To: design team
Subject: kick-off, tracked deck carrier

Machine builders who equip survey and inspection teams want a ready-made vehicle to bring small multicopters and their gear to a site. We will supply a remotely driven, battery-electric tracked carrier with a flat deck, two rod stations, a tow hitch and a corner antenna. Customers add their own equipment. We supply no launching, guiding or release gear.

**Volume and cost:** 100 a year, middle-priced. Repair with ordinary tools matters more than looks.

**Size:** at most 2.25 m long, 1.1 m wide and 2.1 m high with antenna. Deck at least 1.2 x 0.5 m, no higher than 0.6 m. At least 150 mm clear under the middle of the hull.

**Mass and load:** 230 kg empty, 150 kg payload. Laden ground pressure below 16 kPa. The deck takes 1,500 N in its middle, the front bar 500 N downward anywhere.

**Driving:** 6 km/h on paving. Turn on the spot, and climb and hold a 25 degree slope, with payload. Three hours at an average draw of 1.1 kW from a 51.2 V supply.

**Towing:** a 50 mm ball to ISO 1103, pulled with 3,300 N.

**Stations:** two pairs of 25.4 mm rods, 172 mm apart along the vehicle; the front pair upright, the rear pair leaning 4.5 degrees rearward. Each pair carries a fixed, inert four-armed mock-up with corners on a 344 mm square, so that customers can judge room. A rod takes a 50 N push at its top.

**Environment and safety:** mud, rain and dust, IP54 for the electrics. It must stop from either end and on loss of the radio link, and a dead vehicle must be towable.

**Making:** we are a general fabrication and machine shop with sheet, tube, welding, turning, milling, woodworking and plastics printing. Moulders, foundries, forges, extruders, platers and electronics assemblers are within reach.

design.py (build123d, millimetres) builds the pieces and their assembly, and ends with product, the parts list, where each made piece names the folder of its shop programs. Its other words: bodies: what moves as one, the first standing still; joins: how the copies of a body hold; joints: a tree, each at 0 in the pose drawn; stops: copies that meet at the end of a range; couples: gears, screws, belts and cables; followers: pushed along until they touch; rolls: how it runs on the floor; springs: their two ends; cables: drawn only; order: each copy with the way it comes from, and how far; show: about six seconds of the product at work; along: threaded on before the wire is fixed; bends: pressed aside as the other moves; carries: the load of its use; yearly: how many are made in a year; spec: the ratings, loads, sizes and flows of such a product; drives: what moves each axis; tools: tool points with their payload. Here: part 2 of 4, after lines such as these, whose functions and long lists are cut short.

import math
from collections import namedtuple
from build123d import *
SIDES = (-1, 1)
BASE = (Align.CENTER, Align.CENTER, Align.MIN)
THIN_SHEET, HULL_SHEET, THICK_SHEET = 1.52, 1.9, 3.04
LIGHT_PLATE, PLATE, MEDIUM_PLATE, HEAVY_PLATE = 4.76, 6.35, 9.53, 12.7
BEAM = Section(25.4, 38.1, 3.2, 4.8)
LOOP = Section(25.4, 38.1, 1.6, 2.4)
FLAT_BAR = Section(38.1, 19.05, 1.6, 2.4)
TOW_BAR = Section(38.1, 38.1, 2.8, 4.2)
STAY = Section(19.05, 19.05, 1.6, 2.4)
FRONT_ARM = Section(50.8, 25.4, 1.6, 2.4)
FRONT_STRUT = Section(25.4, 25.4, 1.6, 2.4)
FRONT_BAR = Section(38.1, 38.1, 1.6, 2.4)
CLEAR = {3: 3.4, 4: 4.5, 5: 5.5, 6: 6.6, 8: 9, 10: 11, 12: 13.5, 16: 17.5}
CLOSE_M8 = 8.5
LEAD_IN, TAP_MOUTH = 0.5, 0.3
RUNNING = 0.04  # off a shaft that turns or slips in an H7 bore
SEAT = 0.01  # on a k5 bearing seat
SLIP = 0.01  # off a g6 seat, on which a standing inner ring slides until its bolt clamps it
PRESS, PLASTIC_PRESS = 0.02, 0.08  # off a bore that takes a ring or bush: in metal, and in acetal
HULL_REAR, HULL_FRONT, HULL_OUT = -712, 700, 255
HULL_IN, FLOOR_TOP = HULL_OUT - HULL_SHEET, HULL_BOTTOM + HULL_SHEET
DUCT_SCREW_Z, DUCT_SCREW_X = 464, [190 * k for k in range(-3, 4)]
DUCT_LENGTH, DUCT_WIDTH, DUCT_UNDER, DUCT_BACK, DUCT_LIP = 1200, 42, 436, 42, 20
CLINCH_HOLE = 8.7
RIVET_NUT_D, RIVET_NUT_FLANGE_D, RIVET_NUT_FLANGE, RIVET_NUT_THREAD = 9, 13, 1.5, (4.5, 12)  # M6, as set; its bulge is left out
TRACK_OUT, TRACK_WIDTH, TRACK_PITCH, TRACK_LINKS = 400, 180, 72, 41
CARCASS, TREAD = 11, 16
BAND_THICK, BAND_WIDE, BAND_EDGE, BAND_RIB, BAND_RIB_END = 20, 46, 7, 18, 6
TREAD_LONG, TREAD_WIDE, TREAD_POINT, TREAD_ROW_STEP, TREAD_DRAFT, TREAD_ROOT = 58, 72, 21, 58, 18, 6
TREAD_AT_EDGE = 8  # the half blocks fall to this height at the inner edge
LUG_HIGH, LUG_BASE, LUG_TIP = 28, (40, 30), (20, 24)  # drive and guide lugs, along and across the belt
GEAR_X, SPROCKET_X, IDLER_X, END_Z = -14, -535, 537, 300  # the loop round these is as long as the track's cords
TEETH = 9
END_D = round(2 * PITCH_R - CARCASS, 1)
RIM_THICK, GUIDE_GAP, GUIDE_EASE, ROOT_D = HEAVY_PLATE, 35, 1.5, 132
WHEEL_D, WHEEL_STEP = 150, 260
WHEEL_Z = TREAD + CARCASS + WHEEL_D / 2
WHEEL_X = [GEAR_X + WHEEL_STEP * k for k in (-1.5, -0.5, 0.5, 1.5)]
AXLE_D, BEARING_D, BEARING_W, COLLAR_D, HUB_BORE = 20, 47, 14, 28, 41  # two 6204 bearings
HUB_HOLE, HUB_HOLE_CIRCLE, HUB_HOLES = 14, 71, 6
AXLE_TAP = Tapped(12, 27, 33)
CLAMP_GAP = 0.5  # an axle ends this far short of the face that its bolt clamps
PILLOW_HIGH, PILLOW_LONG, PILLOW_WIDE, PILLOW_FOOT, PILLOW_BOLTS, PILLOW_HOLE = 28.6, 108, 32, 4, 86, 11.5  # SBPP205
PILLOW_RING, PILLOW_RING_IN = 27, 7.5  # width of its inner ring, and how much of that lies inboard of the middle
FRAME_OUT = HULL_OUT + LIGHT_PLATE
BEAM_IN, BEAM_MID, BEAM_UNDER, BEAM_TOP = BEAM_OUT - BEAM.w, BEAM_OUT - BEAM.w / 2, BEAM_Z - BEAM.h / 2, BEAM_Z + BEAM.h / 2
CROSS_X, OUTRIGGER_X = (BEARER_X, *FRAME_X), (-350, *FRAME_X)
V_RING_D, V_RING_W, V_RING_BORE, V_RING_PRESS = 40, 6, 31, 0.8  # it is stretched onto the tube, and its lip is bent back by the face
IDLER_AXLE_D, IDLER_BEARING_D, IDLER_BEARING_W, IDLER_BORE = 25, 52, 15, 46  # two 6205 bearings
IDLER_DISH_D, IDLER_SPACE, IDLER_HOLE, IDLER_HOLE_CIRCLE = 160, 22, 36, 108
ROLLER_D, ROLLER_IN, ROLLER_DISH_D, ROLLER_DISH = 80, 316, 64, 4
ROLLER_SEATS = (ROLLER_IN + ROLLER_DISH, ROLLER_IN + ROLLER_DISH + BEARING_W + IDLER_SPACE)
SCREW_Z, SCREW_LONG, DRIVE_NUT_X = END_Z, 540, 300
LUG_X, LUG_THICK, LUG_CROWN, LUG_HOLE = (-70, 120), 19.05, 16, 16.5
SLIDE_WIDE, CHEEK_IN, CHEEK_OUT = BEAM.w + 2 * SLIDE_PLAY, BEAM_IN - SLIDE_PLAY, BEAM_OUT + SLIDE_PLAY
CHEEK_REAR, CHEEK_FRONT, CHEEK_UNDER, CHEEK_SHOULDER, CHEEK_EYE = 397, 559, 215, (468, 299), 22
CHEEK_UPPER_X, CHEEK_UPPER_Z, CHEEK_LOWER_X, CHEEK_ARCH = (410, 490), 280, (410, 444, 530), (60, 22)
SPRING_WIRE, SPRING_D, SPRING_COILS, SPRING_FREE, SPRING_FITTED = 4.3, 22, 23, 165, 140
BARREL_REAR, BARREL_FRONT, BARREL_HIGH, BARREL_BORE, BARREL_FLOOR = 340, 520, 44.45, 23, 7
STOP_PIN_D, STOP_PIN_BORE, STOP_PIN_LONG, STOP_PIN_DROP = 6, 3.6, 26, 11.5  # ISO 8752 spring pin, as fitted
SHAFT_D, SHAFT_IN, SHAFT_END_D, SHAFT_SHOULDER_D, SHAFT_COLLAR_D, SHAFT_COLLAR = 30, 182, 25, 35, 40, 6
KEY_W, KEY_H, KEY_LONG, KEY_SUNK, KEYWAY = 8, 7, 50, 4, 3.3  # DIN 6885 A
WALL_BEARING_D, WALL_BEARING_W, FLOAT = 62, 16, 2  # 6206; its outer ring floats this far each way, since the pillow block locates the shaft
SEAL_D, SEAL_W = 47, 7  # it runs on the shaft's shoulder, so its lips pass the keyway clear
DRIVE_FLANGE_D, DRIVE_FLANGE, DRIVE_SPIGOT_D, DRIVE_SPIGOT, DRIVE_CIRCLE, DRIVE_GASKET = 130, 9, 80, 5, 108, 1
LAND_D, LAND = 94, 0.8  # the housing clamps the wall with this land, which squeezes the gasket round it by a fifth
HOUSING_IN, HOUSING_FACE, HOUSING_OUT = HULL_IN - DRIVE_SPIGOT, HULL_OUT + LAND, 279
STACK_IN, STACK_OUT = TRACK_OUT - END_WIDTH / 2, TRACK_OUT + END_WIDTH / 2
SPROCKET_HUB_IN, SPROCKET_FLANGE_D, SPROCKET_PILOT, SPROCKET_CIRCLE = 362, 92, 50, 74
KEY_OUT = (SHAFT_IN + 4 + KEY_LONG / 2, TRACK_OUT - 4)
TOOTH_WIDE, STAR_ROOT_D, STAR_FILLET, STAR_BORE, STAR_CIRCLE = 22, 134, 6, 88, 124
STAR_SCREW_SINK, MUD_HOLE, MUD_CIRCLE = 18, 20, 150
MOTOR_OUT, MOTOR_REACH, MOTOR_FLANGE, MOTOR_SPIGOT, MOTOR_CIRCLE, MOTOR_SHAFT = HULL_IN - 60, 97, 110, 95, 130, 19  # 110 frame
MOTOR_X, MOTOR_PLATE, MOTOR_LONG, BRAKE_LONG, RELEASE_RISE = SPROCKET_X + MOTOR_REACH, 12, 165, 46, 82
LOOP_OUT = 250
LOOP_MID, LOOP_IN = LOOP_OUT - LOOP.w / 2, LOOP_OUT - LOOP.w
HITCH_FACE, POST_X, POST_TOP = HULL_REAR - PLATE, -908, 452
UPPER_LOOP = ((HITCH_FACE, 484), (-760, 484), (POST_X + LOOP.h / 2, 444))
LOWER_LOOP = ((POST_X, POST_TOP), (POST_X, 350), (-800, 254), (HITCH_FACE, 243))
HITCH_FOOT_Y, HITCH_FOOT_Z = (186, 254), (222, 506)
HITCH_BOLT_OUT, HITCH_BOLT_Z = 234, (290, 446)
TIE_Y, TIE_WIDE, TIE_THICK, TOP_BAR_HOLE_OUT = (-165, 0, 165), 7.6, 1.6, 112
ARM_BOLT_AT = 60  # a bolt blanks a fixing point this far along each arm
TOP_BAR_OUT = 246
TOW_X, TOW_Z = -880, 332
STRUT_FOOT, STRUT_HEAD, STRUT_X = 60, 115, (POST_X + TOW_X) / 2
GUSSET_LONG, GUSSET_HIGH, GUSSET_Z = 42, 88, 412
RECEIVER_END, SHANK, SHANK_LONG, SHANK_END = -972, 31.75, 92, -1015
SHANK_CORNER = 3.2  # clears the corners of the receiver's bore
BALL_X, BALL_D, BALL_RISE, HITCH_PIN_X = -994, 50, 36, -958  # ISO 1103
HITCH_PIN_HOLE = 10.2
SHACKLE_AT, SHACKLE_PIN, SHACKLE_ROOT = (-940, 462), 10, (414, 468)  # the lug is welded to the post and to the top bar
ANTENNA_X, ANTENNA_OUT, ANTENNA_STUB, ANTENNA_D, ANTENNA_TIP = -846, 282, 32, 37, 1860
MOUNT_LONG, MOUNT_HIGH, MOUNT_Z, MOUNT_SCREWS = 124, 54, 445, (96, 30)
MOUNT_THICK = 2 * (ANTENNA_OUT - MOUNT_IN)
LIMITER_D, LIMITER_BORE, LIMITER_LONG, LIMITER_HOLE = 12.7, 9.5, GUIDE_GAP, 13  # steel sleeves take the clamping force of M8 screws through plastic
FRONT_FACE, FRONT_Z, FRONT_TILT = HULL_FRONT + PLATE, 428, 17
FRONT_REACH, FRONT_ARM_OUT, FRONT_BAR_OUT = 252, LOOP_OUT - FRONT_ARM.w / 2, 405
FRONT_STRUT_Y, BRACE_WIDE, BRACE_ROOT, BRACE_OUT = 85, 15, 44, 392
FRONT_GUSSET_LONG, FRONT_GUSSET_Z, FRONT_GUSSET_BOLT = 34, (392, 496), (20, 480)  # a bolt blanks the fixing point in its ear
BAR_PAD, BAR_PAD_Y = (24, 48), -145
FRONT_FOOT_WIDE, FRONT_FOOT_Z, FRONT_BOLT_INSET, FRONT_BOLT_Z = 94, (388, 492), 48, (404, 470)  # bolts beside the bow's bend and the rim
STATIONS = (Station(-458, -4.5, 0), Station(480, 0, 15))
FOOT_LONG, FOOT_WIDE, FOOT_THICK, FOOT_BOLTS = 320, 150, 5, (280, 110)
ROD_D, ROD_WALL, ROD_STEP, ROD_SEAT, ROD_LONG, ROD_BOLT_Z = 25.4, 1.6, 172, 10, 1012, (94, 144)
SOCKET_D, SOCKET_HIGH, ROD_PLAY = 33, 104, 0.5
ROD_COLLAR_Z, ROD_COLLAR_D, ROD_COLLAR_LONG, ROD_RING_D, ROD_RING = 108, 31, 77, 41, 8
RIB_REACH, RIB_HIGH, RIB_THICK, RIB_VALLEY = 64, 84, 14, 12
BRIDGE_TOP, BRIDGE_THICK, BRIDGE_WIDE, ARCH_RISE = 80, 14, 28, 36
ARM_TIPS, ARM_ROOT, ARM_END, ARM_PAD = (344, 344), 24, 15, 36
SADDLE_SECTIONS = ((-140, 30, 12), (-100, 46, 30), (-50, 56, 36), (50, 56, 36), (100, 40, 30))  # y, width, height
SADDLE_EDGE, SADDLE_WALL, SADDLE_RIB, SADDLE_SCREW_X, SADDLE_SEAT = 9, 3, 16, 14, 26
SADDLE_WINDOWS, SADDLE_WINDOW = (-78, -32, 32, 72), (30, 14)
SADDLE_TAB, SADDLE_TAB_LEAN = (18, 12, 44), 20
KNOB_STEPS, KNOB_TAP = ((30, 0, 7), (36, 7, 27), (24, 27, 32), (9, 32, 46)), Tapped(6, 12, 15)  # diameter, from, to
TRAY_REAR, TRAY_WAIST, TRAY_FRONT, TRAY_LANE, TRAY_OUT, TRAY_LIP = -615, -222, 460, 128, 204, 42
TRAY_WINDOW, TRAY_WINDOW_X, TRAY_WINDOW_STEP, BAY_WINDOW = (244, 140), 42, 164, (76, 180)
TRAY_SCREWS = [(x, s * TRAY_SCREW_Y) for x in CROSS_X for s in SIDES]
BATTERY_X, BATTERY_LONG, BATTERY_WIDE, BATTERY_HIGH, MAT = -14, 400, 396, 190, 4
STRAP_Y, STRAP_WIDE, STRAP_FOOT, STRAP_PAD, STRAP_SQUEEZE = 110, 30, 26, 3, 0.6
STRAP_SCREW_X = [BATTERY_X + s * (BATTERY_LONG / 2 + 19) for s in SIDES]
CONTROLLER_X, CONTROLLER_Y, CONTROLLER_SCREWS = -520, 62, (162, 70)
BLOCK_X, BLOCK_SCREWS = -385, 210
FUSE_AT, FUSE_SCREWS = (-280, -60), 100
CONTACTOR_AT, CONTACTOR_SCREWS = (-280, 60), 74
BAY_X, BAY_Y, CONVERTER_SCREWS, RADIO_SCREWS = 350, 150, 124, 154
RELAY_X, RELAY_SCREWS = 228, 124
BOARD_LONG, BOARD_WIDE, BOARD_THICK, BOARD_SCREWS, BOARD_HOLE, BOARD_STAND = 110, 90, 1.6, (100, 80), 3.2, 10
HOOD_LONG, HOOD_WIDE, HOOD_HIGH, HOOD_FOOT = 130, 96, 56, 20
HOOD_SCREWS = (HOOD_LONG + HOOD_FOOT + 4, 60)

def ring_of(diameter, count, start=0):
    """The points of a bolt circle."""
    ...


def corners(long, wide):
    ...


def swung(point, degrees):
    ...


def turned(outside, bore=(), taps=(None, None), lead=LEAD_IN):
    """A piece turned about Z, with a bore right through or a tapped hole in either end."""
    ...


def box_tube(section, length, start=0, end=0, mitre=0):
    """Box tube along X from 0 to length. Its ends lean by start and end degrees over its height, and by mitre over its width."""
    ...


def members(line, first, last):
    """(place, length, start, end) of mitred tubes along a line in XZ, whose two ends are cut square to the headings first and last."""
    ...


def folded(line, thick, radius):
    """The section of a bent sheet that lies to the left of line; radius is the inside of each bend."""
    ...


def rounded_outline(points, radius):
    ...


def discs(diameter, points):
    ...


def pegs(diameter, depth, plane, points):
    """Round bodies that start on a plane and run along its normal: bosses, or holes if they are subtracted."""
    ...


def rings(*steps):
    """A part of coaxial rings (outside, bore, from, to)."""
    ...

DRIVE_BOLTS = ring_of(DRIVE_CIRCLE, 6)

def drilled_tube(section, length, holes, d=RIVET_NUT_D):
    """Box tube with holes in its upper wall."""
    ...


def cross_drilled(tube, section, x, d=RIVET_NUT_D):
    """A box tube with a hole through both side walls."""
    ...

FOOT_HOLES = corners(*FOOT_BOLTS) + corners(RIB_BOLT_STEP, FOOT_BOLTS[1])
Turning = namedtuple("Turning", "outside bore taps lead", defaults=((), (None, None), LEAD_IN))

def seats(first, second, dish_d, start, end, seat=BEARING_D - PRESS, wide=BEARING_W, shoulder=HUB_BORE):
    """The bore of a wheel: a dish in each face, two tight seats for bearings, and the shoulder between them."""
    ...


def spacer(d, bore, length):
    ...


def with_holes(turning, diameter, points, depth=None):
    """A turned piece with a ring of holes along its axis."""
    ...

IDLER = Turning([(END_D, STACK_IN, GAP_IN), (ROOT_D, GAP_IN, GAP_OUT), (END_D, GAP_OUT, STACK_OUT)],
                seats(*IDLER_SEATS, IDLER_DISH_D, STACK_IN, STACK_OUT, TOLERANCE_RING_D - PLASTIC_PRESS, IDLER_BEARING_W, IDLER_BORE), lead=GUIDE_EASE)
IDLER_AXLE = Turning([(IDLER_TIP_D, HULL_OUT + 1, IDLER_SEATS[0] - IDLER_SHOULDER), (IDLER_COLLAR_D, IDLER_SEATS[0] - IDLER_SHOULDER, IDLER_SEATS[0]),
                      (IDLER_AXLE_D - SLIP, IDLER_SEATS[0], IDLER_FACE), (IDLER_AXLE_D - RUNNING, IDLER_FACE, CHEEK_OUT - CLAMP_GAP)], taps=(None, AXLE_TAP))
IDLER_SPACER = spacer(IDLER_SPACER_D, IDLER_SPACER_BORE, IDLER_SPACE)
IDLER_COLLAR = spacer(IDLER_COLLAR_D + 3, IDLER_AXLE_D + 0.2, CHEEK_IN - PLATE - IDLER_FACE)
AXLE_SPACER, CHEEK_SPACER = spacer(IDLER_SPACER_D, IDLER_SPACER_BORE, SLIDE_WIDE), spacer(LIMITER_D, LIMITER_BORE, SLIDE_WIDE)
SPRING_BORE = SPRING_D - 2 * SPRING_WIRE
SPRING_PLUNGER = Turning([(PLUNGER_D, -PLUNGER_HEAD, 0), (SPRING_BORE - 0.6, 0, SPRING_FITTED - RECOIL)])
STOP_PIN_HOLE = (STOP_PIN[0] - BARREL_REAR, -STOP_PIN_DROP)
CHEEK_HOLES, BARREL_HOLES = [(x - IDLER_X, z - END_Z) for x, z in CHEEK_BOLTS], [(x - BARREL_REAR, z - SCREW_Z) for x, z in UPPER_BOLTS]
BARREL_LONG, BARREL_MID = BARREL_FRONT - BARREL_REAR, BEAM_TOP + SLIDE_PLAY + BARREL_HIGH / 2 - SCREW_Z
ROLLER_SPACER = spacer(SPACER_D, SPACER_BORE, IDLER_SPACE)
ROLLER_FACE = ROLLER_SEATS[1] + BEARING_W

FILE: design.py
RETURN_ROLLER = Turning([(ROLLER_D, ROLLER_IN, ROLLER_FACE + ROLLER_DISH)], seats(*ROLLER_SEATS, ROLLER_DISH_D, ROLLER_IN, ROLLER_FACE + ROLLER_DISH))
ROLLER_AXLE = Turning([(COLLAR_D, FRAME_OUT, ROLLER_SEATS[0]), (AXLE_D - SLIP, ROLLER_SEATS[0], ROLLER_FACE - CLAMP_GAP)], taps=(AXLE_TAP, AXLE_TAP))


def make_idler():
    return with_holes(IDLER, IDLER_HOLE, ring_of(IDLER_HOLE_CIRCLE, HUB_HOLES))


def make_idler_axle():
    return turned(*IDLER_AXLE)


def make_idler_spacer():
    return turned(*IDLER_SPACER)


def make_idler_collar():
    return turned(*IDLER_COLLAR)


def make_axle_spacer():
    return turned(*AXLE_SPACER)


def make_cheek_spacer():
    return turned(*CHEEK_SPACER)


def make_spring_plunger():
    return turned(*SPRING_PLUNGER)


def make_recoil_spring():
    return rings((SPRING_D, SPRING_BORE, 0, SPRING_FITTED))


def make_roller_spacer():
    return turned(*ROLLER_SPACER)


def make_return_roller():
    return turned(*RETURN_ROLLER)


def make_roller_axle():
    return turned(*ROLLER_AXLE)


def cheek(axle_hole, bolt_hole):
    """A side plate of the slide, drawn about the idler axle."""
    rear, front, under = CHEEK_REAR - IDLER_X, CHEEK_FRONT - IDLER_X, CHEEK_UNDER - END_Z
    step, shoulder = CHEEK_SHOULDER[0] - IDLER_X, CHEEK_SHOULDER[1] - END_Z
    with BuildPart() as plate:
        with BuildSketch() as shape:
            Polygon((rear, under), (front, under), (front, CHEEK_EYE), (-CHEEK_EYE, CHEEK_EYE), (step, shoulder), (rear, shoulder), align=None)
            fillet(shape.vertices().group_by(Axis.Y)[-1], CHEEK_EYE - 2)
            fillet(shape.vertices().filter_by_position(Axis.Y, under, shoulder), 8)
            with Locations((sum(CHEEK_LOWER_X[1:]) / 2 - IDLER_X, under)):
                SlotOverall(CHEEK_ARCH[0], 2 * CHEEK_ARCH[1], mode=Mode.SUBTRACT)
            Circle(axle_hole / 2, mode=Mode.SUBTRACT)
            add(discs(bolt_hole, CHEEK_HOLES), mode=Mode.SUBTRACT)
        extrude(amount=PLATE)
    return plate.part


def make_inner_cheek():
    """Seats the idler axle, and is tapped for the bolts."""
    return cheek(IDLER_AXLE_D, 8)


def make_outer_cheek():
    return cheek(CLEAR[12], CLEAR[8])


def make_spring_barrel():
    """Rides on the beam between the cheeks; its bore runs along X from the rear face."""
    with BuildPart() as barrel:
        with Locations((BARREL_LONG / 2, 0, BARREL_MID)):
            Box(BARREL_LONG, SLIDE_WIDE, BARREL_HIGH)
        add(pegs(BARREL_BORE, BARREL_LONG - BARREL_FLOOR, Plane.YZ, [(0, 0)]), mode=Mode.SUBTRACT)
        add(pegs(CLOSE_M8, SLIDE_WIDE, Plane.XZ.offset(-SLIDE_WIDE / 2), BARREL_HOLES), mode=Mode.SUBTRACT)
        add(pegs(STOP_PIN_D, SLIDE_WIDE, Plane.XZ.offset(-SLIDE_WIDE / 2), [STOP_PIN_HOLE]), mode=Mode.SUBTRACT)
    return barrel.part


def screw_lug(hole):
    """A sawn block along Z that stands on the beam, with a hole along X for the tension screw."""
    with BuildPart() as lug:
        with Locations((0, 0, BEAM_TOP - SCREW_Z)):
            Box(LUG_THICK, BEAM.w, SCREW_Z - BEAM_TOP + LUG_CROWN, align=BASE)
        add(pegs(hole, LUG_THICK, Plane.YZ.offset(-LUG_THICK / 2), [(0, 0)]), mode=Mode.SUBTRACT)
    return lug.part


def make_screw_lug():
    return screw_lug(LUG_HOLE)


def make_tapped_lug():
    return screw_lug(16)


# ---------------------------------------------------------------- track drive

END_SEAT, WALL_SEAT = BEAM_MID - PILLOW_RING_IN, HOUSING_IN + WALL_BEARING_W + 2 * FLOAT
SHAFT_FACE = END_SEAT + PILLOW_RING
DRIVE_SHAFT = Turning([(SHAFT_D - RUNNING / 2, SHAFT_IN, HOUSING_IN), (SHAFT_D + SEAT, HOUSING_IN, WALL_SEAT - FLOAT),
                       (SHAFT_SHOULDER_D, WALL_SEAT - FLOAT, SPROCKET_HUB_IN - SHAFT_COLLAR), (SHAFT_COLLAR_D, SPROCKET_HUB_IN - SHAFT_COLLAR, SPROCKET_HUB_IN),
                       (SHAFT_D - RUNNING / 2, SPROCKET_HUB_IN, STACK_OUT - CLAMP_GAP), (SHAFT_END_D - SLIP, STACK_OUT - CLAMP_GAP, SHAFT_FACE - CLAMP_GAP)], taps=(None, AXLE_TAP))
WALL_HOUSING = Turning([(DRIVE_SPIGOT_D - RUNNING, HOUSING_IN, HULL_OUT), (LAND_D, HULL_OUT, HOUSING_FACE),
                        (DRIVE_FLANGE_D, HOUSING_FACE, HOUSING_FACE + DRIVE_FLANGE), (72, HOUSING_FACE + DRIVE_FLANGE, HOUSING_OUT)],
                       [(WALL_BEARING_D, HOUSING_IN, WALL_SEAT), (43, WALL_SEAT, HOUSING_OUT - SEAL_W), (SEAL_D - PRESS, HOUSING_OUT - SEAL_W, HOUSING_OUT)])
SPROCKET_HUB = Turning([(SPROCKET_FLANGE_D, SPROCKET_HUB_IN, STACK_IN), (SPROCKET_PILOT - 0.1, STACK_IN, STACK_OUT)], [(SHAFT_D, SPROCKET_HUB_IN, STACK_OUT)])
SHAFT_SPACER = spacer(SHAFT_COLLAR_D, SHAFT_END_D + 0.2, END_SEAT - STACK_OUT)
STAR_SCREWS, MUD_HOLES = ring_of(STAR_CIRCLE, TEETH, 180 / TEETH), ring_of(MUD_CIRCLE, TEETH)
SPROCKET_BOLTS = ring_of(SPROCKET_CIRCLE, 6, 30)


def make_drive_shaft():
    with BuildPart() as shaft:
        add(turned(*DRIVE_SHAFT))
        with BuildSketch(Plane.YZ.offset(SHAFT_D / 2 - KEY_SUNK)):
            with Locations(*[(0, z) for z in KEY_OUT]):
                SlotOverall(KEY_LONG, KEY_W, rotation=90)
        extrude(amount=KEY_H, mode=Mode.SUBTRACT)
    return shaft.part


def make_wall_housing():
    return with_holes(WALL_HOUSING, CLEAR[8], DRIVE_BOLTS)


def make_housing_gasket():
    with BuildPart() as gasket:
        with BuildSketch():
            Circle(DRIVE_FLANGE_D / 2)
            Circle(LAND_D / 2 + 0.3, mode=Mode.SUBTRACT)
            add(discs(CLEAR[8], DRIVE_BOLTS), mode=Mode.SUBTRACT)
        extrude(amount=DRIVE_GASKET)
    return gasket.part


def make_shaft_spacer():
    return turned(*SHAFT_SPACER)


def make_drive_star():
    """Its round-tipped teeth stand between the lugs, and carry the belt across the gap."""
    with BuildPart() as star:
        with BuildSketch() as shape:
            Circle(STAR_ROOT_D / 2)
            with PolarLocations(END_D / 4, TEETH, 180 / TEETH):
                SlotOverall(END_D / 2, TOOTH_WIDE)
            roots = [v for v in shape.vertices() if abs(math.hypot(v.X, v.Y) - STAR_ROOT_D / 2) < 0.01 and abs(v.Y) > 1]
            fillet(roots, STAR_FILLET)
            Circle(STAR_BORE / 2, mode=Mode.SUBTRACT)
            add(discs(LIMITER_HOLE, STAR_SCREWS), mode=Mode.SUBTRACT)
        extrude(amount=GUIDE_GAP)
    return star.part


def make_sprocket_hub():
    with BuildPart() as hub:
        add(with_holes(SPROCKET_HUB, CLEAR[8], SPROCKET_BOLTS))
        with Locations((0, 0, SPROCKET_HUB_IN)):
            Box(SHAFT_D / 2 + KEYWAY, KEY_W, STACK_OUT - SPROCKET_HUB_IN, align=(Align.MIN, Align.CENTER, Align.MIN), mode=Mode.SUBTRACT)
    return hub.part


def sprocket_rim():
    """Carries the belt beside the drive lugs, and guides them with its upper face."""
    with BuildPart() as rim:
        with BuildSketch():
            Circle(END_D / 2)
            Circle(SPROCKET_PILOT / 2 + 0.1, mode=Mode.SUBTRACT)
        extrude(amount=RIM_THICK)
        chamfer(rim.faces().sort_by(Axis.Z)[-1].outer_wire().edges(), GUIDE_EASE)
    return rim.part


def make_inner_rim():
    with BuildPart() as rim:
        add(sprocket_rim())
        add(pegs(8, RIM_THICK, Plane.XY, SPROCKET_BOLTS + STAR_SCREWS), mode=Mode.SUBTRACT)
        add(pegs(MUD_HOLE, RIM_THICK, Plane.XY, MUD_HOLES), mode=Mode.SUBTRACT)
    return rim.part


def make_outer_rim():
    with BuildPart() as rim:
        add(sprocket_rim())
        with Locations(*[Plane((x, y, 0), z_dir=(0, 0, -1)) for x, y in STAR_SCREWS]):
            CounterSinkHole(CLOSE_M8 / 2, STAR_SCREW_SINK / 2, counter_sink_angle=90)
    return rim.part


# ---------------------------------------------------------------- hitch frame

UPPER_MEMBERS, LOWER_MEMBERS = members(UPPER_LOOP, 180, 180), members(LOWER_LOOP, 270, 360)
(STRUT_MEMBER,) = members(((STRUT_FOOT, TOW_Z + TOW_BAR.h / 2), (STRUT_HEAD, POST_TOP)), 90, 90)
TOW_FACE = TOW_X - TOW_BAR.w / 2
TOP_BAR_HOLES = [(TOP_BAR_OUT + s * TOP_BAR_HOLE_OUT, 0) for s in SIDES]
LIMITER = spacer(LIMITER_D, LIMITER_BORE, LIMITER_LONG)


def make_hitch_stub():
    return box_tube(LOOP, *UPPER_MEMBERS[0][1:])


def make_hitch_arm():
    return cross_drilled(box_tube(LOOP, *UPPER_MEMBERS[1][1:]), LOOP, ARM_BOLT_AT)


def make_hitch_post():
    return box_tube(LOOP, *LOWER_MEMBERS[0][1:])


def make_hitch_diagonal():
    return box_tube(LOOP, *LOWER_MEMBERS[1][1:])


def make_hitch_skid():
    return box_tube(LOOP, *LOWER_MEMBERS[2][1:])


def make_hitch_strut():
    return box_tube(STAY, *STRUT_MEMBER[1:])


def make_top_bar():
    return drilled_tube(FLAT_BAR, 2 * TOP_BAR_OUT, TOP_BAR_HOLES, CLEAR[6])


def make_top_bar_cap():
    with BuildPart() as cap:
        with BuildSketch():
            RectangleRounded(FLAT_BAR.w, FLAT_BAR.h, FLAT_BAR.r)
        extrude(amount=HULL_SHEET)
    return cap.part


def make_tow_bar():
    return box_tube(TOW_BAR, 2 * LOOP_IN)


def make_hitch_tie():
    return box_tube(STAY, 2 * LOOP_IN)


def make_hitch_stay():
    return box_tube(STAY, HITCH_FACE - TOW_X - TOW_BAR.w / 2)


def make_receiver():
    with BuildPart() as receiver:
        add(box_tube(TOW_BAR, TOW_FACE - RECEIVER_END))
        with Locations((HITCH_PIN_X - RECEIVER_END, 0, TOW_BAR.h / 2)):
            Hole(HITCH_PIN_HOLE / 2)
    return receiver.part


def make_ball_shank():
    with BuildPart() as shank:
        with BuildSketch(Plane.YZ):
            RectangleRounded(SHANK, SHANK, SHANK_CORNER)
        extrude(amount=SHANK_LONG)
        for x, d in ((BALL_X, 16), (HITCH_PIN_X, HITCH_PIN_HOLE)):
            with Locations((x - SHANK_END, 0, SHANK / 2)):
                Hole(d / 2)
    return shank.part


def make_chain_eye():
    """Takes the trailer's safety chain, under the receiver."""
    with BuildPart() as eye:
        with BuildSketch():
            add(rounded_outline([(-22, 0), (0, -46), (22, -14), (22, 0)], 3))
            add(discs(13, [(1, -16)]), mode=Mode.SUBTRACT)
        extrude(amount=PLATE)
    return eye.part


def make_hitch_foot():
    with BuildPart() as foot:
        with BuildSketch():
            with Locations((HITCH_FOOT_Y[0], HITCH_FOOT_Z[0])):
                RectangleRounded(HITCH_FOOT_Y[1] - HITCH_FOOT_Y[0], HITCH_FOOT_Z[1] - HITCH_FOOT_Z[0], 4, align=Align.MIN)
            add(discs(CLEAR[12], [(HITCH_BOLT_OUT, z) for z in HITCH_BOLT_Z]), mode=Mode.SUBTRACT)
        extrude(amount=PLATE)
    return foot.part


def make_hitch_gusset():
    with BuildPart() as gusset:
        with BuildSketch():
            add(rounded_outline([(0, 0), (GUSSET_LONG, 12), (GUSSET_LONG, GUSSET_HIGH - 4), (0, GUSSET_HIGH)], 2))
        extrude(amount=THICK_SHEET)
    return gusset.part


def make_shackle_lug():
    reach, (low, high) = POST_X - LOOP.h / 2 - SHACKLE_AT[0], (z - SHACKLE_AT[1] for z in SHACKLE_ROOT)
    with BuildPart() as lug:
        with BuildSketch():
            with BuildLine():
                Polyline((0, 13), (reach, high), (reach, low), (reach - 4, low), (-12, -5))
                ThreePointArc((-12, -5), (-12, 5), (0, 13))
            make_face()
            Circle(CLEAR[SHACKLE_PIN] / 2, mode=Mode.SUBTRACT)
        extrude(amount=PLATE)
    return lug.part


def make_antenna_pad():
    with BuildPart() as pad:
        with BuildSketch():
            RectangleRounded(MOUNT_LONG, MOUNT_HIGH, 5)
            add(discs(8, corners(*MOUNT_SCREWS)), mode=Mode.SUBTRACT)
        extrude(amount=MEDIUM_PLATE)
    return pad.part


def make_antenna_mount():
    """Four screws in steel sleeves hold this block on the pad; the antenna's stub passes through it to a nut."""
    with BuildPart() as mount:
        Box(MOUNT_LONG, MOUNT_HIGH, MOUNT_THICK)
        fillet(mount.edges().filter_by(Axis.Y), 7)
        Cylinder(ANTENNA_STUB / 2 + 0.2, MOUNT_HIGH, rotation=(90, 0, 0), mode=Mode.SUBTRACT)
        with Locations(*[(x, y, MOUNT_THICK / 2) for x, y in corners(*MOUNT_SCREWS)]):
            CounterBoreHole(LIMITER_HOLE / 2, 8.5, MOUNT_THICK - LIMITER_LONG)
    return mount.part


def make_mount_sleeve():
    return turned(*LIMITER)


# ---------------------------------------------------------------- front frame

STRUT_SKEW = math.degrees(math.atan2(FRONT_STRUT_Y, FRONT_REACH))
FRONT_STRUT_CUTS = dict(start=math.degrees(math.atan(math.tan(math.radians(FRONT_TILT)) / math.cos(math.radians(STRUT_SKEW)))), mitre=STRUT_SKEW)


def make_front_arm():
    return box_tube(FRONT_ARM, FRONT_REACH, start=FRONT_TILT)


def make_front_strut():
    return box_tube(FRONT_STRUT, math.hypot(FRONT_REACH, FRONT_STRUT_Y), **FRONT_STRUT_CUTS)


def make_front_bar():
    return box_tube(FRONT_BAR, 2 * FRONT_BAR_OUT)


def make_front_brace():
    """A curved strip from the arm's root to the end of the bar."""
    with BuildPart() as brace:
        with BuildSketch():
            with BuildLine():
                Line((BRACE_ROOT, LOOP_OUT), (BRACE_ROOT + 3 * BRACE_WIDE, LOOP_OUT))
                RadiusArc((BRACE_ROOT + 3 * BRACE_WIDE, LOOP_OUT), (FRONT_REACH, BRACE_OUT - 1.5 * BRACE_WIDE), -300)
                Line((FRONT_REACH, BRACE_OUT - 1.5 * BRACE_WIDE), (FRONT_REACH, BRACE_OUT))
                RadiusArc((FRONT_REACH, BRACE_OUT), (BRACE_ROOT, LOOP_OUT + 4), 320)
                Line((BRACE_ROOT, LOOP_OUT + 4), (BRACE_ROOT, LOOP_OUT))
            make_face()
        extrude(amount=HEAVY_PLATE)
    return brace.part


def make_front_gusset():
    low, high = FRONT_GUSSET_Z
    with BuildPart() as gusset:
        with BuildSketch():
            add(rounded_outline([(0, low), (FRONT_GUSSET_LONG, low + 18), (FRONT_GUSSET_LONG, high - 8), (FRONT_GUSSET_LONG - 8, high), (0, high)], 2))
            add(discs(CLEAR[8], [FRONT_GUSSET_BOLT]), mode=Mode.SUBTRACT)
        extrude(amount=THICK_SHEET)
    return gusset.part


def make_bar_pad():
    with BuildPart() as pad:
        with BuildSketch():
            RectangleRounded(*BAR_PAD, 5)
        extrude(amount=PLATE)
    return pad.part


def make_front_foot():
    with BuildPart() as foot:
        with BuildSketch():
            with Locations((-FRONT_ARM.w / 2 - 4, FRONT_FOOT_Z[0])):
                RectangleRounded(FRONT_FOOT_WIDE, FRONT_FOOT_Z[1] - FRONT_FOOT_Z[0], 4, align=Align.MIN)
            add(discs(CLEAR[10], [(FRONT_BOLT_INSET, z) for z in FRONT_BOLT_Z]), mode=Mode.SUBTRACT)
        extrude(amount=PLATE)
    return foot.part


# ---------------------------------------------------------------- deck stations

ROD_X = (-ROD_STEP / 2, ROD_STEP / 2)
SADDLE_SCREWS = [(s * SADDLE_SCREW_X, 0) for s in SIDES]


def station_foot(station):
    """A plate with two ribbed rod sockets. Their inner ribs meet in a valley, under an arched web with a level top."""
    feet, top, bridge, rib = [(x, 0) for x in ROD_X], SOCKET_HIGH + station.lift, BRIDGE_TOP + station.lift, RIB_HIGH + station.lift
    leant = lambda plane, x=0: Plane(Rot(0, station.lean, 0) * Pos(x, 0, 0) * plane.location)
    leaning, neck, toe, half = leant(Plane.XY), SOCKET_D / 2 - 3, RIB_REACH + 12, ROD_STEP / 2
    with BuildPart() as foot:
        add(pegs(SOCKET_D, top + 20, leaning.offset(-20), feet))
        for x in ROD_X:
            with BuildSketch(leant(Plane.YZ, x)):
                Polygon((-toe, -16), (toe, -16), (neck, rib), (-neck, rib), align=None)
            extrude(amount=RIB_THICK / 2, both=True)
        with BuildSketch(leant(Plane.XZ)):
            side = [(half + toe, -16), (half + neck, rib), (half - neck, rib - RIB_THICK)]
            Polygon(*side, (0, RIB_VALLEY + station.lift / 2), *[(-x, z) for x, z in side[::-1]], align=None)
        extrude(amount=RIB_THICK / 2, both=True)
        with BuildSketch(Plane.XZ.shift_origin((cross_shift(station), 0, bridge))):
            with BuildLine():
                springing = -BRIDGE_THICK - ARCH_RISE
                Polyline((-half + 4, springing), (-half + 4, 0), (half - 4, 0), (half - 4, springing))
                ThreePointArc((half - 4, springing), (0, -BRIDGE_THICK), (-half + 4, springing))
            make_face()
        extrude(amount=BRIDGE_WIDE / 2, both=True)
        split(bisect_by=Plane.XY.offset(FOOT_THICK / 2))
        with BuildSketch():
            RectangleRounded(FOOT_LONG, FOOT_WIDE, 12)
            add(discs(CLEAR[6], FOOT_HOLES), mode=Mode.SUBTRACT)
        extrude(amount=FOOT_THICK)
        add(pegs(ROD_D + ROD_PLAY, top, leaning.offset(ROD_SEAT - ROD_PLAY + station.lift), feet), mode=Mode.SUBTRACT)
        add(pegs(CLEAR[5], SOCKET_D, leant(Plane.XZ.offset(-SOCKET_D / 2)), [(x, ROD_BOLT_Z[0] + station.lift) for x in ROD_X]), mode=Mode.SUBTRACT)
        add(pegs(6, -10, Plane.XY.offset(bridge), [(x + cross_shift(station), y) for x, y in SADDLE_SCREWS]), mode=Mode.SUBTRACT)
    return foot.part


def cross_shift(station):
    return (BRIDGE_TOP + station.lift) * math.tan(math.radians(station.lean))


def make_leaning_foot():
    return station_foot(STATIONS[0])


def make_upright_foot():
    return station_foot(STATIONS[1])


def make_rod():
    with BuildPart() as rod:
        add(rings((ROD_D, ROD_D - 2 * ROD_WALL, 0, ROD_LONG)))
        add(pegs(CLEAR[5], 2 * ROD_D, Plane.XZ.offset(-ROD_D), [(0, z - ROD_SEAT) for z in ROD_BOLT_Z]), mode=Mode.SUBTRACT)
    return rod.part


def make_rod_collar():
    """A sleeve with a ring at each end, screwed to the rod just above its socket."""
    bore, body, ring = (ROD_D + ROD_PLAY) / 2, ROD_COLLAR_D / 2, ROD_RING_D / 2
    flank = [(ring, 0), (ring, ROD_RING), (body, ROD_RING + ring - body)]
    with BuildPart() as collar:
        with BuildSketch(Plane.XZ):
            Polygon((bore, 0), *flank, *[(r, ROD_COLLAR_LONG - z) for r, z in flank[::-1]], (bore, ROD_COLLAR_LONG), align=None)
        revolve(axis=Axis.Z)
        chamfer(collar.edges().filter_by(GeomType.CIRCLE).group_by(SortBy.RADIUS)[0], LEAD_IN)
        add(pegs(CLEAR[5], ROD_COLLAR_D, Plane.XZ.offset(-body), [(0, ROD_BOLT_Z[1] - ROD_COLLAR_Z)]), mode=Mode.SUBTRACT)
    return collar.part


def make_arm_cross():
    """Four tapering arms with round ends, on a plate of the saddle's outline."""
    tips, side = corners(*ARM_TIPS), [(wide / 2, y) for y, wide, high in SADDLE_SECTIONS]
    with BuildPart() as cross:
        with BuildSketch():
            Polygon(*side, *[(-x, y) for x, y in side[::-1]], align=None)
            for x, y in tips:
                reach = math.hypot(x, y)
                Polygon((0, -ARM_ROOT / 2), (reach, -ARM_END / 2), (reach, ARM_END / 2), (0, ARM_ROOT / 2), align=None, rotation=math.degrees(math.atan2(y, x)))
            add(discs(ARM_PAD, tips))
            add(discs(CLEAR[6], tips + SADDLE_SCREWS), mode=Mode.SUBTRACT)
        extrude(amount=PLATE)
    return cross.part


def saddle_skin(inset):
    """A loft through the saddle's sections, so far inside its skin."""
    with BuildPart() as skin:
        for k, (y, wide, high) in enumerate(SADDLE_SECTIONS):
            end = (k == 0) - (k == len(SADDLE_SECTIONS) - 1)
            with BuildSketch(Plane.XZ.offset(-y - end * inset)):
                RectangleRounded(wide - 2 * inset, 2 * (high - inset), SADDLE_EDGE - inset)
        loft(ruled=True)
        split(bisect_by=Plane.XY)
    return skin.part


def make_saddle():
    """A round-shouldered shell that falls to a narrow nose, with windows, slots and a leaning tab."""
    tail, _, tail_high = SADDLE_SECTIONS[-1]
    top = max(high for y, wide, high in SADDLE_SECTIONS)
    with BuildPart() as room:
        add(saddle_skin(SADDLE_WALL))
        Box(2 * ARM_PAD, SADDLE_RIB, top, align=BASE, mode=Mode.SUBTRACT)
    with BuildPart() as saddle:
        add(saddle_skin(0))
        with BuildSketch(Plane((0, tail - 18, tail_high - 8), x_dir=(1, 0, 0), z_dir=(0, *swung((0, 1), -SADDLE_TAB_LEAN)))):
            RectangleRounded(*SADDLE_TAB[:2], 4)
        extrude(amount=SADDLE_TAB[2])
        add(room.part, mode=Mode.SUBTRACT)
        with BuildSketch(Plane.YZ):
            with Locations(*[(y, SADDLE_WINDOW[1] - 1) for y in SADDLE_WINDOWS]):
                RectangleRounded(*SADDLE_WINDOW, 5)
        extrude(amount=ARM_PAD, both=True, mode=Mode.SUBTRACT)
        with BuildSketch(Plane.XY.offset(SADDLE_SEAT - 2)):
            with Locations(*[(s * 9, y) for s in SIDES for y in SADDLE_WINDOWS[:3]]):
                SlotOverall(34, 6, rotation=90)
        extrude(amount=top, mode=Mode.SUBTRACT)
        with Locations(*[(x, y, top) for x, y in SADDLE_SCREWS]):
            CounterBoreHole(CLEAR[5] / 2, 5, top - SADDLE_SEAT)
    return saddle.part

ARM_KNOB = Turning(KNOB_STEPS, taps=(KNOB_TAP, None), lead=1.5)


def make_arm_knob():
    return turned(*ARM_KNOB)


# ---------------------------------------------------------------- trays, straps and board

def pair(x, y, step):
    return [(x + s * step / 2, y) for s in SIDES]


CONTROLLER_FIXINGS = [(CONTROLLER_X + a, s * CONTROLLER_Y + b) for s in SIDES for a, b in corners(*CONTROLLER_SCREWS)]
UNIT_FIXINGS = [*[(x, s * step / 2) for x, step in ((BLOCK_X, BLOCK_SCREWS), (RELAY_X, RELAY_SCREWS)) for s in SIDES], *pair(*FUSE_AT, FUSE_SCREWS), *pair(*CONTACTOR_AT, CONTACTOR_SCREWS),
                *pair(BAY_X, -BAY_Y, CONVERTER_SCREWS), *pair(BAY_X, BAY_Y, RADIO_SCREWS)]
HOOD_FIXINGS = [(BAY_X + a, b) for a, b in corners(*HOOD_SCREWS)]
BOARD_FIXINGS = [(BAY_X + a, b) for a, b in corners(*BOARD_SCREWS)]
STRAP_FIXINGS = [(x, s * STRAP_Y) for s in SIDES for x in STRAP_SCREW_X]
TRAY_TAPS = {3: BOARD_FIXINGS, 5: CONTROLLER_FIXINGS + UNIT_FIXINGS + HOOD_FIXINGS, 6: STRAP_FIXINGS}
TRAY_BEND = 10
TRAY_LINE = ((-TRAY_OUT - PLATE, TRAY_LIP), (-TRAY_OUT - PLATE, 0), (TRAY_OUT + PLATE, 0), (TRAY_OUT + PLATE, TRAY_LIP))
TRAY_FLAT = TRAY_OUT - TRAY_BEND - 6


def make_tray():
    """Carries the battery between two lips, and the electrical units before and behind it."""
    rear = BATTERY_X - BATTERY_LONG / 2
    with BuildPart() as tray:
        extrude(Plane.YZ.offset(rear) * folded(TRAY_LINE, PLATE, TRAY_BEND), BATTERY_LONG, dir=(1, 0, 0))
        with BuildSketch():
            half = [(TRAY_REAR, TRAY_LANE), (TRAY_WAIST, TRAY_LANE), (rear + 20, TRAY_FLAT), (TRAY_FRONT, TRAY_FLAT)]
            add(rounded_outline(half + [(x, -y) for x, y in half[::-1]], 10))
        extrude(amount=PLATE)
        with BuildSketch():
            with Locations((BATTERY_X + TRAY_WINDOW_X, 0)):
                with GridLocations(0, TRAY_WINDOW_STEP, 1, 2):
                    RectangleRounded(*TRAY_WINDOW, 20)
            with Locations((BATTERY_X - 150, 0)):
                RectangleRounded(56, 180, 20)
            with Locations((BAY_X, 0)):
                RectangleRounded(*BAY_WINDOW, 12)
            add(discs(CLEAR[6], TRAY_SCREWS))
            for size, points in TRAY_TAPS.items():
                add(discs(size, points))
        extrude(amount=PLATE, mode=Mode.SUBTRACT)
    return tray.part


def make_battery_mat():
    with BuildPart() as mat:
        with BuildSketch():
            RectangleRounded(BATTERY_LONG - 8, 2 * TRAY_FLAT, 10)
            with Locations((TRAY_WINDOW_X, 0)):
                RectangleRounded(TRAY_WINDOW[0], TRAY_WINDOW[1] + TRAY_WINDOW_STEP, 20, mode=Mode.SUBTRACT)
            add(discs(16, [(x - BATTERY_X, y) for x, y in TRAY_SCREWS if x == CROSS_X[1]]), mode=Mode.SUBTRACT)
        extrude(amount=MAT)
    return mat.part


def hat(long, high, foot):
    """The inner line of a hat section that stands on z = 0."""
    return ((-long / 2 - foot, 0), (-long / 2, 0), (-long / 2, high), (long / 2, high), (long / 2, 0), (long / 2 + foot, 0))


THIN_BEND = 2
STRAP_LINE = hat(BATTERY_LONG + 1, MAT + BATTERY_HIGH + STRAP_PAD - STRAP_SQUEEZE, STRAP_FOOT + 2)
HOOD_LINE = hat(HOOD_LONG, HOOD_HIGH, HOOD_FOOT)
DUCT_LINE = ((-DUCT_WIDTH, DUCT_LIP), (-DUCT_WIDTH, 0), (0, 0), (0, DUCT_BACK))


def make_battery_strap():
    with BuildPart() as strap:
        extrude(Plane.XZ * folded(STRAP_LINE, HULL_SHEET, THIN_BEND), STRAP_WIDE / 2, both=True)
        add(pegs(CLEAR[6], HULL_SHEET, Plane.XY, [(x - BATTERY_X, 0) for x in STRAP_SCREW_X]), mode=Mode.SUBTRACT)
    return strap.part


def make_strap_pad():
    with BuildPart() as pad:
        with BuildSketch():
            RectangleRounded(BATTERY_LONG - 20, STRAP_WIDE, 3)
        extrude(amount=STRAP_PAD)
    return pad.part


def make_board_hood():
    with BuildPart() as hood:
        extrude(Plane.XZ * folded(HOOD_LINE, THIN_SHEET, THIN_BEND), HOOD_WIDE / 2, both=True)
        add(pegs(CLEAR[5], THIN_SHEET, Plane.XY, corners(*HOOD_SCREWS)), mode=Mode.SUBTRACT)
    return hood.part


def make_cable_duct():
    """An open trough along Y, with its back on x = 0."""
    with BuildPart() as duct:
        extrude(Plane.XZ * folded(DUCT_LINE, THIN_SHEET, THIN_BEND), DUCT_LENGTH / 2, both=True)
        add(pegs(CLINCH_HOLE, -THIN_SHEET, Plane.YZ, [(x, DUCT_SCREW_Z - DUCT_UNDER) for x in DUCT_SCREW_X]), mode=Mode.SUBTRACT)
    return duct.part


def make_vehicle_board():
    with BuildPart() as board:
        with BuildSketch():
            Rectangle(BOARD_LONG, BOARD_WIDE)
            add(discs(BOARD_HOLE, corners(*BOARD_SCREWS)), mode=Mode.SUBTRACT)
        extrude(amount=BOARD_THICK)
    return board.part


# ---------------------------------------------------------------- bought: track and drive

def belt_line(outward):
    """The track's loop, outward from its inner face, clockwise from the top of the sprocket."""
    wheels = [(IDLER_X, END_Z, END_D / 2), (WHEEL_X[3], WHEEL_Z, WHEEL_D / 2), (WHEEL_X[0], WHEEL_Z, WHEEL_D / 2), (SPROCKET_X, END_Z, END_D / 2)]
    normals = [math.atan2(b[1] - a[1], b[0] - a[0]) + math.acos((a[2] - b[2]) / math.dist(a[:2], b[:2])) for a, b in zip(wheels[-1:] + wheels, wheels + wheels[:1])]
    on = lambda wheel, a: (wheel[0] + (wheel[2] + outward) * math.cos(a), wheel[1] + (wheel[2] + outward) * math.sin(a))
    here = (SPROCKET_X, END_Z + END_D / 2 + outward)
    edges = []
    for wheel, a, b in zip(wheels, normals, normals[1:]):
        edges += [Edge.make_line(here, on(wheel, a)), Edge.make_three_point_arc(on(wheel, a), on(wheel, a - (a - b) % math.tau / 2), on(wheel, b))]
        here = on(wheel, b)
    return edges


def link_places(shift=0):
    """A frame on the cord line at each link: X along the belt, Y outward."""
    edges = belt_line(CARCASS / 2)
    step, places = sum(e.length for e in edges) / TRACK_LINKS, []
    for k in range(TRACK_LINKS):
        run = (k + shift) * step
        for edge in edges:
            if run <= edge.length:
                break
            run -= edge.length
        way = edge.tangent_at(run / edge.length)
        places.append(Pos(edge.position_at(run / edge.length)) * Rot(0, 0, math.degrees(math.atan2(way.Y, way.X))))
    return places


def make_right_track():
    """The loop lies in XY, and Z runs outward across it. Hexagonal blocks, ribs that fade into the outer band, and drive lugs inside."""
    half, skin = TRACK_WIDTH / 2, CARCASS / 2
    root = Plane((0, skin - TREAD_ROOT, 0), x_dir=(-1, 0, 0), z_dir=(0, 1, 0))
    flank = [(0, -TREAD_WIDE / 2), (TREAD_LONG / 2, TREAD_POINT - TREAD_WIDE / 2), (TREAD_LONG / 2, TREAD_WIDE / 2 - TREAD_POINT)]
    rows = [k * TREAD_ROW_STEP - half for k in range(3)]
    with BuildPart() as block:
        with BuildSketch(root):
            Polygon(*flank, *[(-x, -z) for x, z in flank], align=None)
        extrude(amount=TREAD + TREAD_ROOT, taper=TREAD_DRAFT)
    with BuildPart() as half_block:
        add(block.part)
        split(bisect_by=Plane.XY)
        split(bisect_by=Plane((0, skin + TREAD_AT_EDGE, 0), z_dir=(0, TREAD_POINT, TREAD_AT_EDGE - TREAD)), keep=Keep.BOTTOM)
    with BuildPart() as ribbed_block:
        add(block.part)
        with BuildSketch(Plane.YZ):
            end = half - BAND_RIB_END - rows[2]
            Polygon((skin, 0), (skin + TREAD - 1, 0), (skin + TREAD - 1, end - TREAD_POINT), (BAND_THICK - skin + 1, end - 3), (BAND_THICK - skin - 2, end), (skin, end), align=None)
        extrude(amount=BAND_RIB / 2, both=True)
    with BuildPart() as band:
        extrude(Face(Wire(belt_line(BAND_THICK)), [Wire(belt_line(0))]), BAND_WIDE, dir=(0, 0, -1))
        fillet(band.faces().sort_by(Axis.Z)[-1].outer_wire().edges(), BAND_EDGE)
        chamfer(band.faces().sort_by(Axis.Z)[0].outer_wire().edges(), BAND_THICK - CARCASS - 1)
    with BuildPart() as drive_lug:
        for size, inside in ((LUG_BASE, skin - 1), (LUG_TIP, skin + LUG_HIGH)):
            with BuildSketch(Plane.XZ.offset(inside)):
                Rectangle(*size)
        loft(ruled=True)
    with BuildPart() as track:
        extrude(Face(Wire(belt_line(CARCASS)), [Wire(belt_line(0))]), half, both=True)
        add(Pos(0, 0, half) * band.part)
        add([place * part for place in link_places() for part in (Pos(0, 0, rows[1]) * block.part, drive_lug.part)]
            + [place * part for place in link_places(0.5) for part in (Pos(0, 0, rows[0]) * half_block.part, Pos(0, 0, rows[2]) * ribbed_block.part)])
        split(bisect_by=Plane.XZ, keep=Keep.BOTTOM)
    return track.part


def make_left_track(right):
    with BuildPart() as track:
        add(mirror(right, Plane.XY, mode=Mode.PRIVATE))
    return track.part


INPUT_Z = MOTOR_OUT - HULL_IN
MOTOR_BOLTS = ring_of(MOTOR_CIRCLE, 4, 45)


def make_gearbox_case():
    """Z is the output axis, with the wall flange at 0; the motor flange faces +X."""
    face = Plane.YZ.offset(MOTOR_REACH).shift_origin((MOTOR_REACH, 0, INPUT_Z))
    with BuildPart() as case:
        add(rings((DRIVE_FLANGE_D, 0, -12, 0)))
        with BuildSketch(Plane.XY.offset(-12)):
            RectangleRounded(140, 126, 25)
        extrude(amount=-96)
        add(pegs(80, -40, face, [(0, 0)]))
        with BuildSketch(face):
            RectangleRounded(MOTOR_FLANGE, MOTOR_FLANGE, 8)
        extrude(amount=-MOTOR_PLATE)
        add(rings((DRIVE_SPIGOT_D, 0, -DRIVE_SPIGOT, 0), (54, 0, -7, 0), (45.2, 0, -108, 0), (100, 0, -36.1, -19.9)), mode=Mode.SUBTRACT)
        add(pegs(MOTOR_SPIGOT, -4, face, [(0, 0)]), mode=Mode.SUBTRACT)
        add(pegs(32.2, -MOTOR_REACH, face, [(0, 0)]), mode=Mode.SUBTRACT)
        add(pegs(40.4, -16.2, face.offset(-13.9), [(0, 0)]), mode=Mode.SUBTRACT)
        add(pegs(8, -MOTOR_PLATE, face, MOTOR_BOLTS), mode=Mode.SUBTRACT)
        add(pegs(8, -22, Plane.XY, DRIVE_BOLTS), mode=Mode.SUBTRACT)
    return case.part


def make_gearbox_output():
    with BuildPart() as sleeve:
        add(rings((45, SHAFT_D, -106, -8), (98, SHAFT_D, -36, -20)))
        Box(SHAFT_D / 2 + KEYWAY, KEY_W, 220, align=(Align.MIN, Align.CENTER, Align.CENTER), mode=Mode.SUBTRACT)
    return sleeve.part


def make_gearbox_input():
    """Along X, with the motor face at 0."""
    with BuildPart() as pinion:
        add(along_x(32, 22.8 - MOTOR_REACH, -5))
        add(along_x(40, -30, -14))
        add(pegs(MOTOR_SHAFT, -42, Plane.YZ, [(0, 0)]), mode=Mode.SUBTRACT)
        Box(42, 6, MOTOR_SHAFT / 2 + 2.8, align=(Align.MAX, Align.CENTER, Align.MIN), mode=Mode.SUBTRACT)
    return pinion.part


def along_x(diameter, start, end):
    return pegs(diameter, end - start, Plane.YZ.offset(start), [(0, 0)])


def make_motor_stator():
    with BuildPart() as stator:
        with BuildSketch(Plane.YZ):
            RectangleRounded(MOTOR_FLANGE, MOTOR_FLANGE, 8)
            add(discs(CLEAR[8], MOTOR_BOLTS), mode=Mode.SUBTRACT)
        extrude(amount=MOTOR_PLATE)
        add(along_x(MOTOR_SPIGOT - RUNNING, -3.5, 0))
        add(along_x(104, MOTOR_PLATE, MOTOR_LONG))
        with Locations((100, 0, 45)):
            Box(70, 46, 30, align=BASE)
        add(along_x(62, 20, MOTOR_LONG - 15), mode=Mode.SUBTRACT)
        add(along_x(20.1, -4, MOTOR_LONG), mode=Mode.SUBTRACT)
    return stator.part


def make_motor_rotor():
    """With its key at one end and the brake disc at the other."""
    with BuildPart() as rotor:
        add(along_x(MOTOR_SHAFT - RUNNING / 2, -40, -4))
        add(along_x(20, -4, MOTOR_LONG + 30))
        add(along_x(61, 20.2, MOTOR_LONG - 15.2))
        add(along_x(78, MOTOR_LONG + 0.3, MOTOR_LONG + 8))
        with Locations((-22, 0, 0)):
            Box(30, 6, MOTOR_SHAFT / 2 + 2.5, align=BASE)
    return rotor.part


def make_motor_brake():
    """On top stand the stop for the release cable's sheath, the release lever and the lead's entry."""
    with BuildPart() as brake:
        add(along_x(100, MOTOR_LONG, MOTOR_LONG + BRAKE_LONG))
        with Locations((MOTOR_LONG + 2, 0, 45), (MOTOR_LONG + 22, 0, 45)):
            Box(4, 16, 44, align=BASE)
        with Locations((MOTOR_LONG + 36, 0, 45)):
            Cylinder(7, 15, align=BASE)
        add(pegs(2, 20, Plane.YZ.offset(MOTOR_LONG + 2), [(0, RELEASE_RISE)]))
        add(along_x(80, MOTOR_LONG, MOTOR_LONG + 8.3), mode=Mode.SUBTRACT)
        add(along_x(22, MOTOR_LONG, MOTOR_LONG + 32), mode=Mode.SUBTRACT)
    return brake.part


def make_key():
    with BuildPart() as key:
        with BuildSketch(Plane.YZ.offset(SHAFT_D / 2 - KEY_SUNK)):
            SlotOverall(KEY_LONG, KEY_W, rotation=90)
        extrude(amount=KEY_H)
    return key.part


def make_bearing(bore, outside, wide):
    """The inner and the outer ring."""
    return rings((bore + 8.6, bore, 0, wide)), rings((outside, bore + 9.2, 0, wide))


def make_floating_bearing(bore, outside, wide, ball=9.5):
    """The inner ring with its row of balls as one band, and the outer ring, which that band alone locates."""
    near, far, crest = (wide - ball) / 2, (wide + ball) / 2, (bore + outside) / 2 + ball
    return (rings((bore + 8.6, bore, 0, wide), (crest, bore, near, far)),
            rings((outside, crest - 4, 0, near - 0.1), (outside, crest + 0.2, near - 0.1, far + 0.1), (outside, crest - 4, far + 0.1, wide)))


def make_pillow_housing():
    """Two steel pressings round the spherical outer ring; the shaft runs along Y."""
    strap, foot = PILLOW_HIGH - 0.6, PILLOW_FOOT - PILLOW_HIGH
    with BuildPart() as block:
        with BuildSketch(Plane.XY.offset(-PILLOW_HIGH)):
            RectangleRounded(PILLOW_LONG, PILLOW_WIDE, 8)
            add(discs(PILLOW_HOLE, pair(0, 0, PILLOW_BOLTS)), mode=Mode.SUBTRACT)
        extrude(amount=PILLOW_FOOT)
        with BuildSketch(Plane.XZ):
            Circle(strap)
            Polygon((-strap - 2, foot), (strap + 2, foot), (strap, 0), (-strap, 0), align=None)
        extrude(amount=11, both=True)
        add(pegs(SHAFT_END_D + 9.4, PILLOW_WIDE, Plane.XZ.offset(-PILLOW_WIDE / 2), [(0, 0)]), mode=Mode.SUBTRACT)
        for s in SIDES:
            add(pegs(46, s * 12, Plane.XZ.offset(s * PILLOW_RING_IN), [(0, 0)]), mode=Mode.SUBTRACT)
    return block.part


# ---------------------------------------------------------------- bought: fasteners and fittings

HEXAGON = {3: 5.5, 4: 7, 5: 8, 6: 10, 8: 13, 10: 16, 12: 18, 16: 24}


def hexagon(flats, z0, z1, bore=0):
    with BuildPart() as prism:
        with BuildSketch(Plane.XY.offset(z0)):
            RegularPolygon(flats / 2, 6, major_radius=False)
            if bore:
                Circle(bore / 2, mode=Mode.SUBTRACT)
        extrude(amount=z1 - z0)
    return prism.part


def make_hex_bolt(d, length):
    with BuildPart() as bolt:
        add(hexagon(HEXAGON[d], 0, {6: 4, 8: 5.3, 10: 6.4, 12: 7.5}[d]))
        add(rings((d, 0, -length, 0)))
    return bolt.part


def make_flange_bolt(length):
    with BuildPart() as bolt:
        add(hexagon(16, 0, 11.5))
        add(rings((26, 0, 0, 3), (12, 0, -length, 0)))
    return bolt.part


def socket_screw(d, length, head, key):
    with BuildPart() as screw:
        with BuildSketch(Plane.XZ):
            Polygon((0, -length), (d / 2, -length), *head, (0, head[-1][1]), align=None)
        revolve(axis=Axis.Z)
        add(hexagon(key, head[-1][1] - 0.4 * d, head[-1][1]), mode=Mode.SUBTRACT)
    return screw.part


def make_cap_screw(d, length):
    head, key = {3: (5.5, 2.5), 4: (7, 3), 5: (8.5, 4), 6: (10, 5), 8: (13, 6)}[d]
    return socket_screw(d, length, [(d / 2, 0), (head / 2, 0), (head / 2, d)], key)


def make_button_screw(length):
    return socket_screw(6, length, [(3, 0), (5.25, 0), (5.25, 0.5), (4.4, 1.9), (2.4, 3.3)], 4)


def make_countersunk_screw(d, length):
    return socket_screw(d, length, [(d / 2, -0.62 * d), (1.12 * d, 0)], {6: 4, 8: 5}[d])


def make_rivet_nut(head):
    start, end = RIVET_NUT_THREAD
    return rings((RIVET_NUT_FLANGE_D, 7, 0, head), (RIVET_NUT_D, 7, -start, 0), (RIVET_NUT_D, 6, -end, -start))


def make_grease_nipple():
    with BuildPart() as nipple:
        add(hexagon(7, 0, 3))
        add(rings((6, 0, -5.5, 0), (4.5, 0, 3, 7)))
        with Locations((0, 0, 7.5)):
            Sphere(3.25)
    return nipple.part


def make_v_ring():
    """Its body grips the pivot tube; its lip bears on the face at 0."""
    bore, rim, lip = V_RING_BORE / 2, V_RING_D / 2, -V_RING_PRESS
    with BuildPart() as ring:
        with BuildSketch(Plane.XZ):
            Polygon((bore, 2.2), (rim - 1, lip), (rim, lip), (rim, 0.4), (bore + 2, 2.6), (rim - 0.6, 3), (rim - 0.6, V_RING_W), (bore, V_RING_W), align=None)
        revolve(axis=Axis.Z)
    return ring.part


def make_cable_tie():
    """Round the top bar, which runs along X."""
    w, h, wall, r = FLAT_BAR
    with BuildPart() as tie:
        with BuildSketch(Plane.YZ):
            RectangleRounded(w + 2 * TIE_THICK, h + 2 * TIE_THICK, r + TIE_THICK)
            RectangleRounded(w, h, r, mode=Mode.SUBTRACT)
        extrude(amount=TIE_WIDE / 2, both=True)
    return tie.part


def make_lock_nut(d):
    metal, high = {4: (3.2, 5), 5: (4.7, 6.2), 8: (6.8, 9.2), 10: (8.4, 11.4), 12: (10.8, 14.4)}[d]
    with BuildPart() as nut:
        add(hexagon(HEXAGON[d], 0, metal, d))
        add(rings((0.9 * HEXAGON[d], d, metal, high)))
    return nut.part


def make_flange_nut():
    with BuildPart() as nut:
        add(hexagon(10, 0, 6, 6))
        add(rings((14.2, 6, 0, 1.2)))
    return nut.part


def make_standoff():
    with BuildPart() as standoff:
        add(hexagon(5.5, 0, BOARD_STAND))
        add(rings((3, 0, -4, 0)))
        add(rings((3, 0, BOARD_STAND - 7, BOARD_STAND)), mode=Mode.SUBTRACT)
    return standoff.part


def make_tube_plug(section):
    """Along X, with its lip on the tube's end at 0."""
    w, h, wall, r = section
    with BuildPart() as plug:
        with BuildSketch(Plane.YZ):
            RectangleRounded(w, h, r)
        extrude(amount=-3)
        with BuildSketch(Plane.YZ):
            RectangleRounded(w - 2 * wall, h - 2 * wall, r - wall)
        extrude(amount=10)
    return plug.part


def domed(diameter, high, stem, deep):
    with BuildPart() as cap:
        Cylinder(diameter / 2, high, align=BASE)
        fillet(cap.edges().sort_by(Axis.Z)[-1], min(diameter / 4, high - 1))
        add(rings((stem, 0, -deep, 0)))
    return cap.part


def make_tow_ball():
    with BuildPart() as ball:
        with Locations((0, 0, BALL_RISE)):
            Sphere(BALL_D / 2)
        split(bisect_by=Plane.XY.offset(BALL_RISE + 23), keep=Keep.BOTTOM)
        add(rings((34, 0, 0, 4), (28, 0, 4, BALL_RISE), (16, 0, -SHANK - 10, 0)))
    return ball.part


def make_shackle_bow():
    """Hangs down -Y from its pin, which lies along Z."""
    jaw, leg = 8, 10
    with BuildPart() as bow:
        with BuildSketch(Plane.YZ):
            with Locations((-18, 0)):
                SlotOverall(76, 2 * (jaw + leg))
                SlotOverall(76 - 2 * leg, 2 * jaw, mode=Mode.SUBTRACT)
            split(bisect_by=Plane.YZ, keep=Keep.BOTTOM)
        extrude(amount=leg / 2, both=True)
        add(rings((22, 0, jaw, jaw + leg), (22, 0, -jaw - leg, -jaw)))
        add(rings((SHACKLE_PIN + 0.4, 0, 0, jaw + leg), (SHACKLE_PIN, 0, -jaw - leg, 0)), mode=Mode.SUBTRACT)
    return bow.part
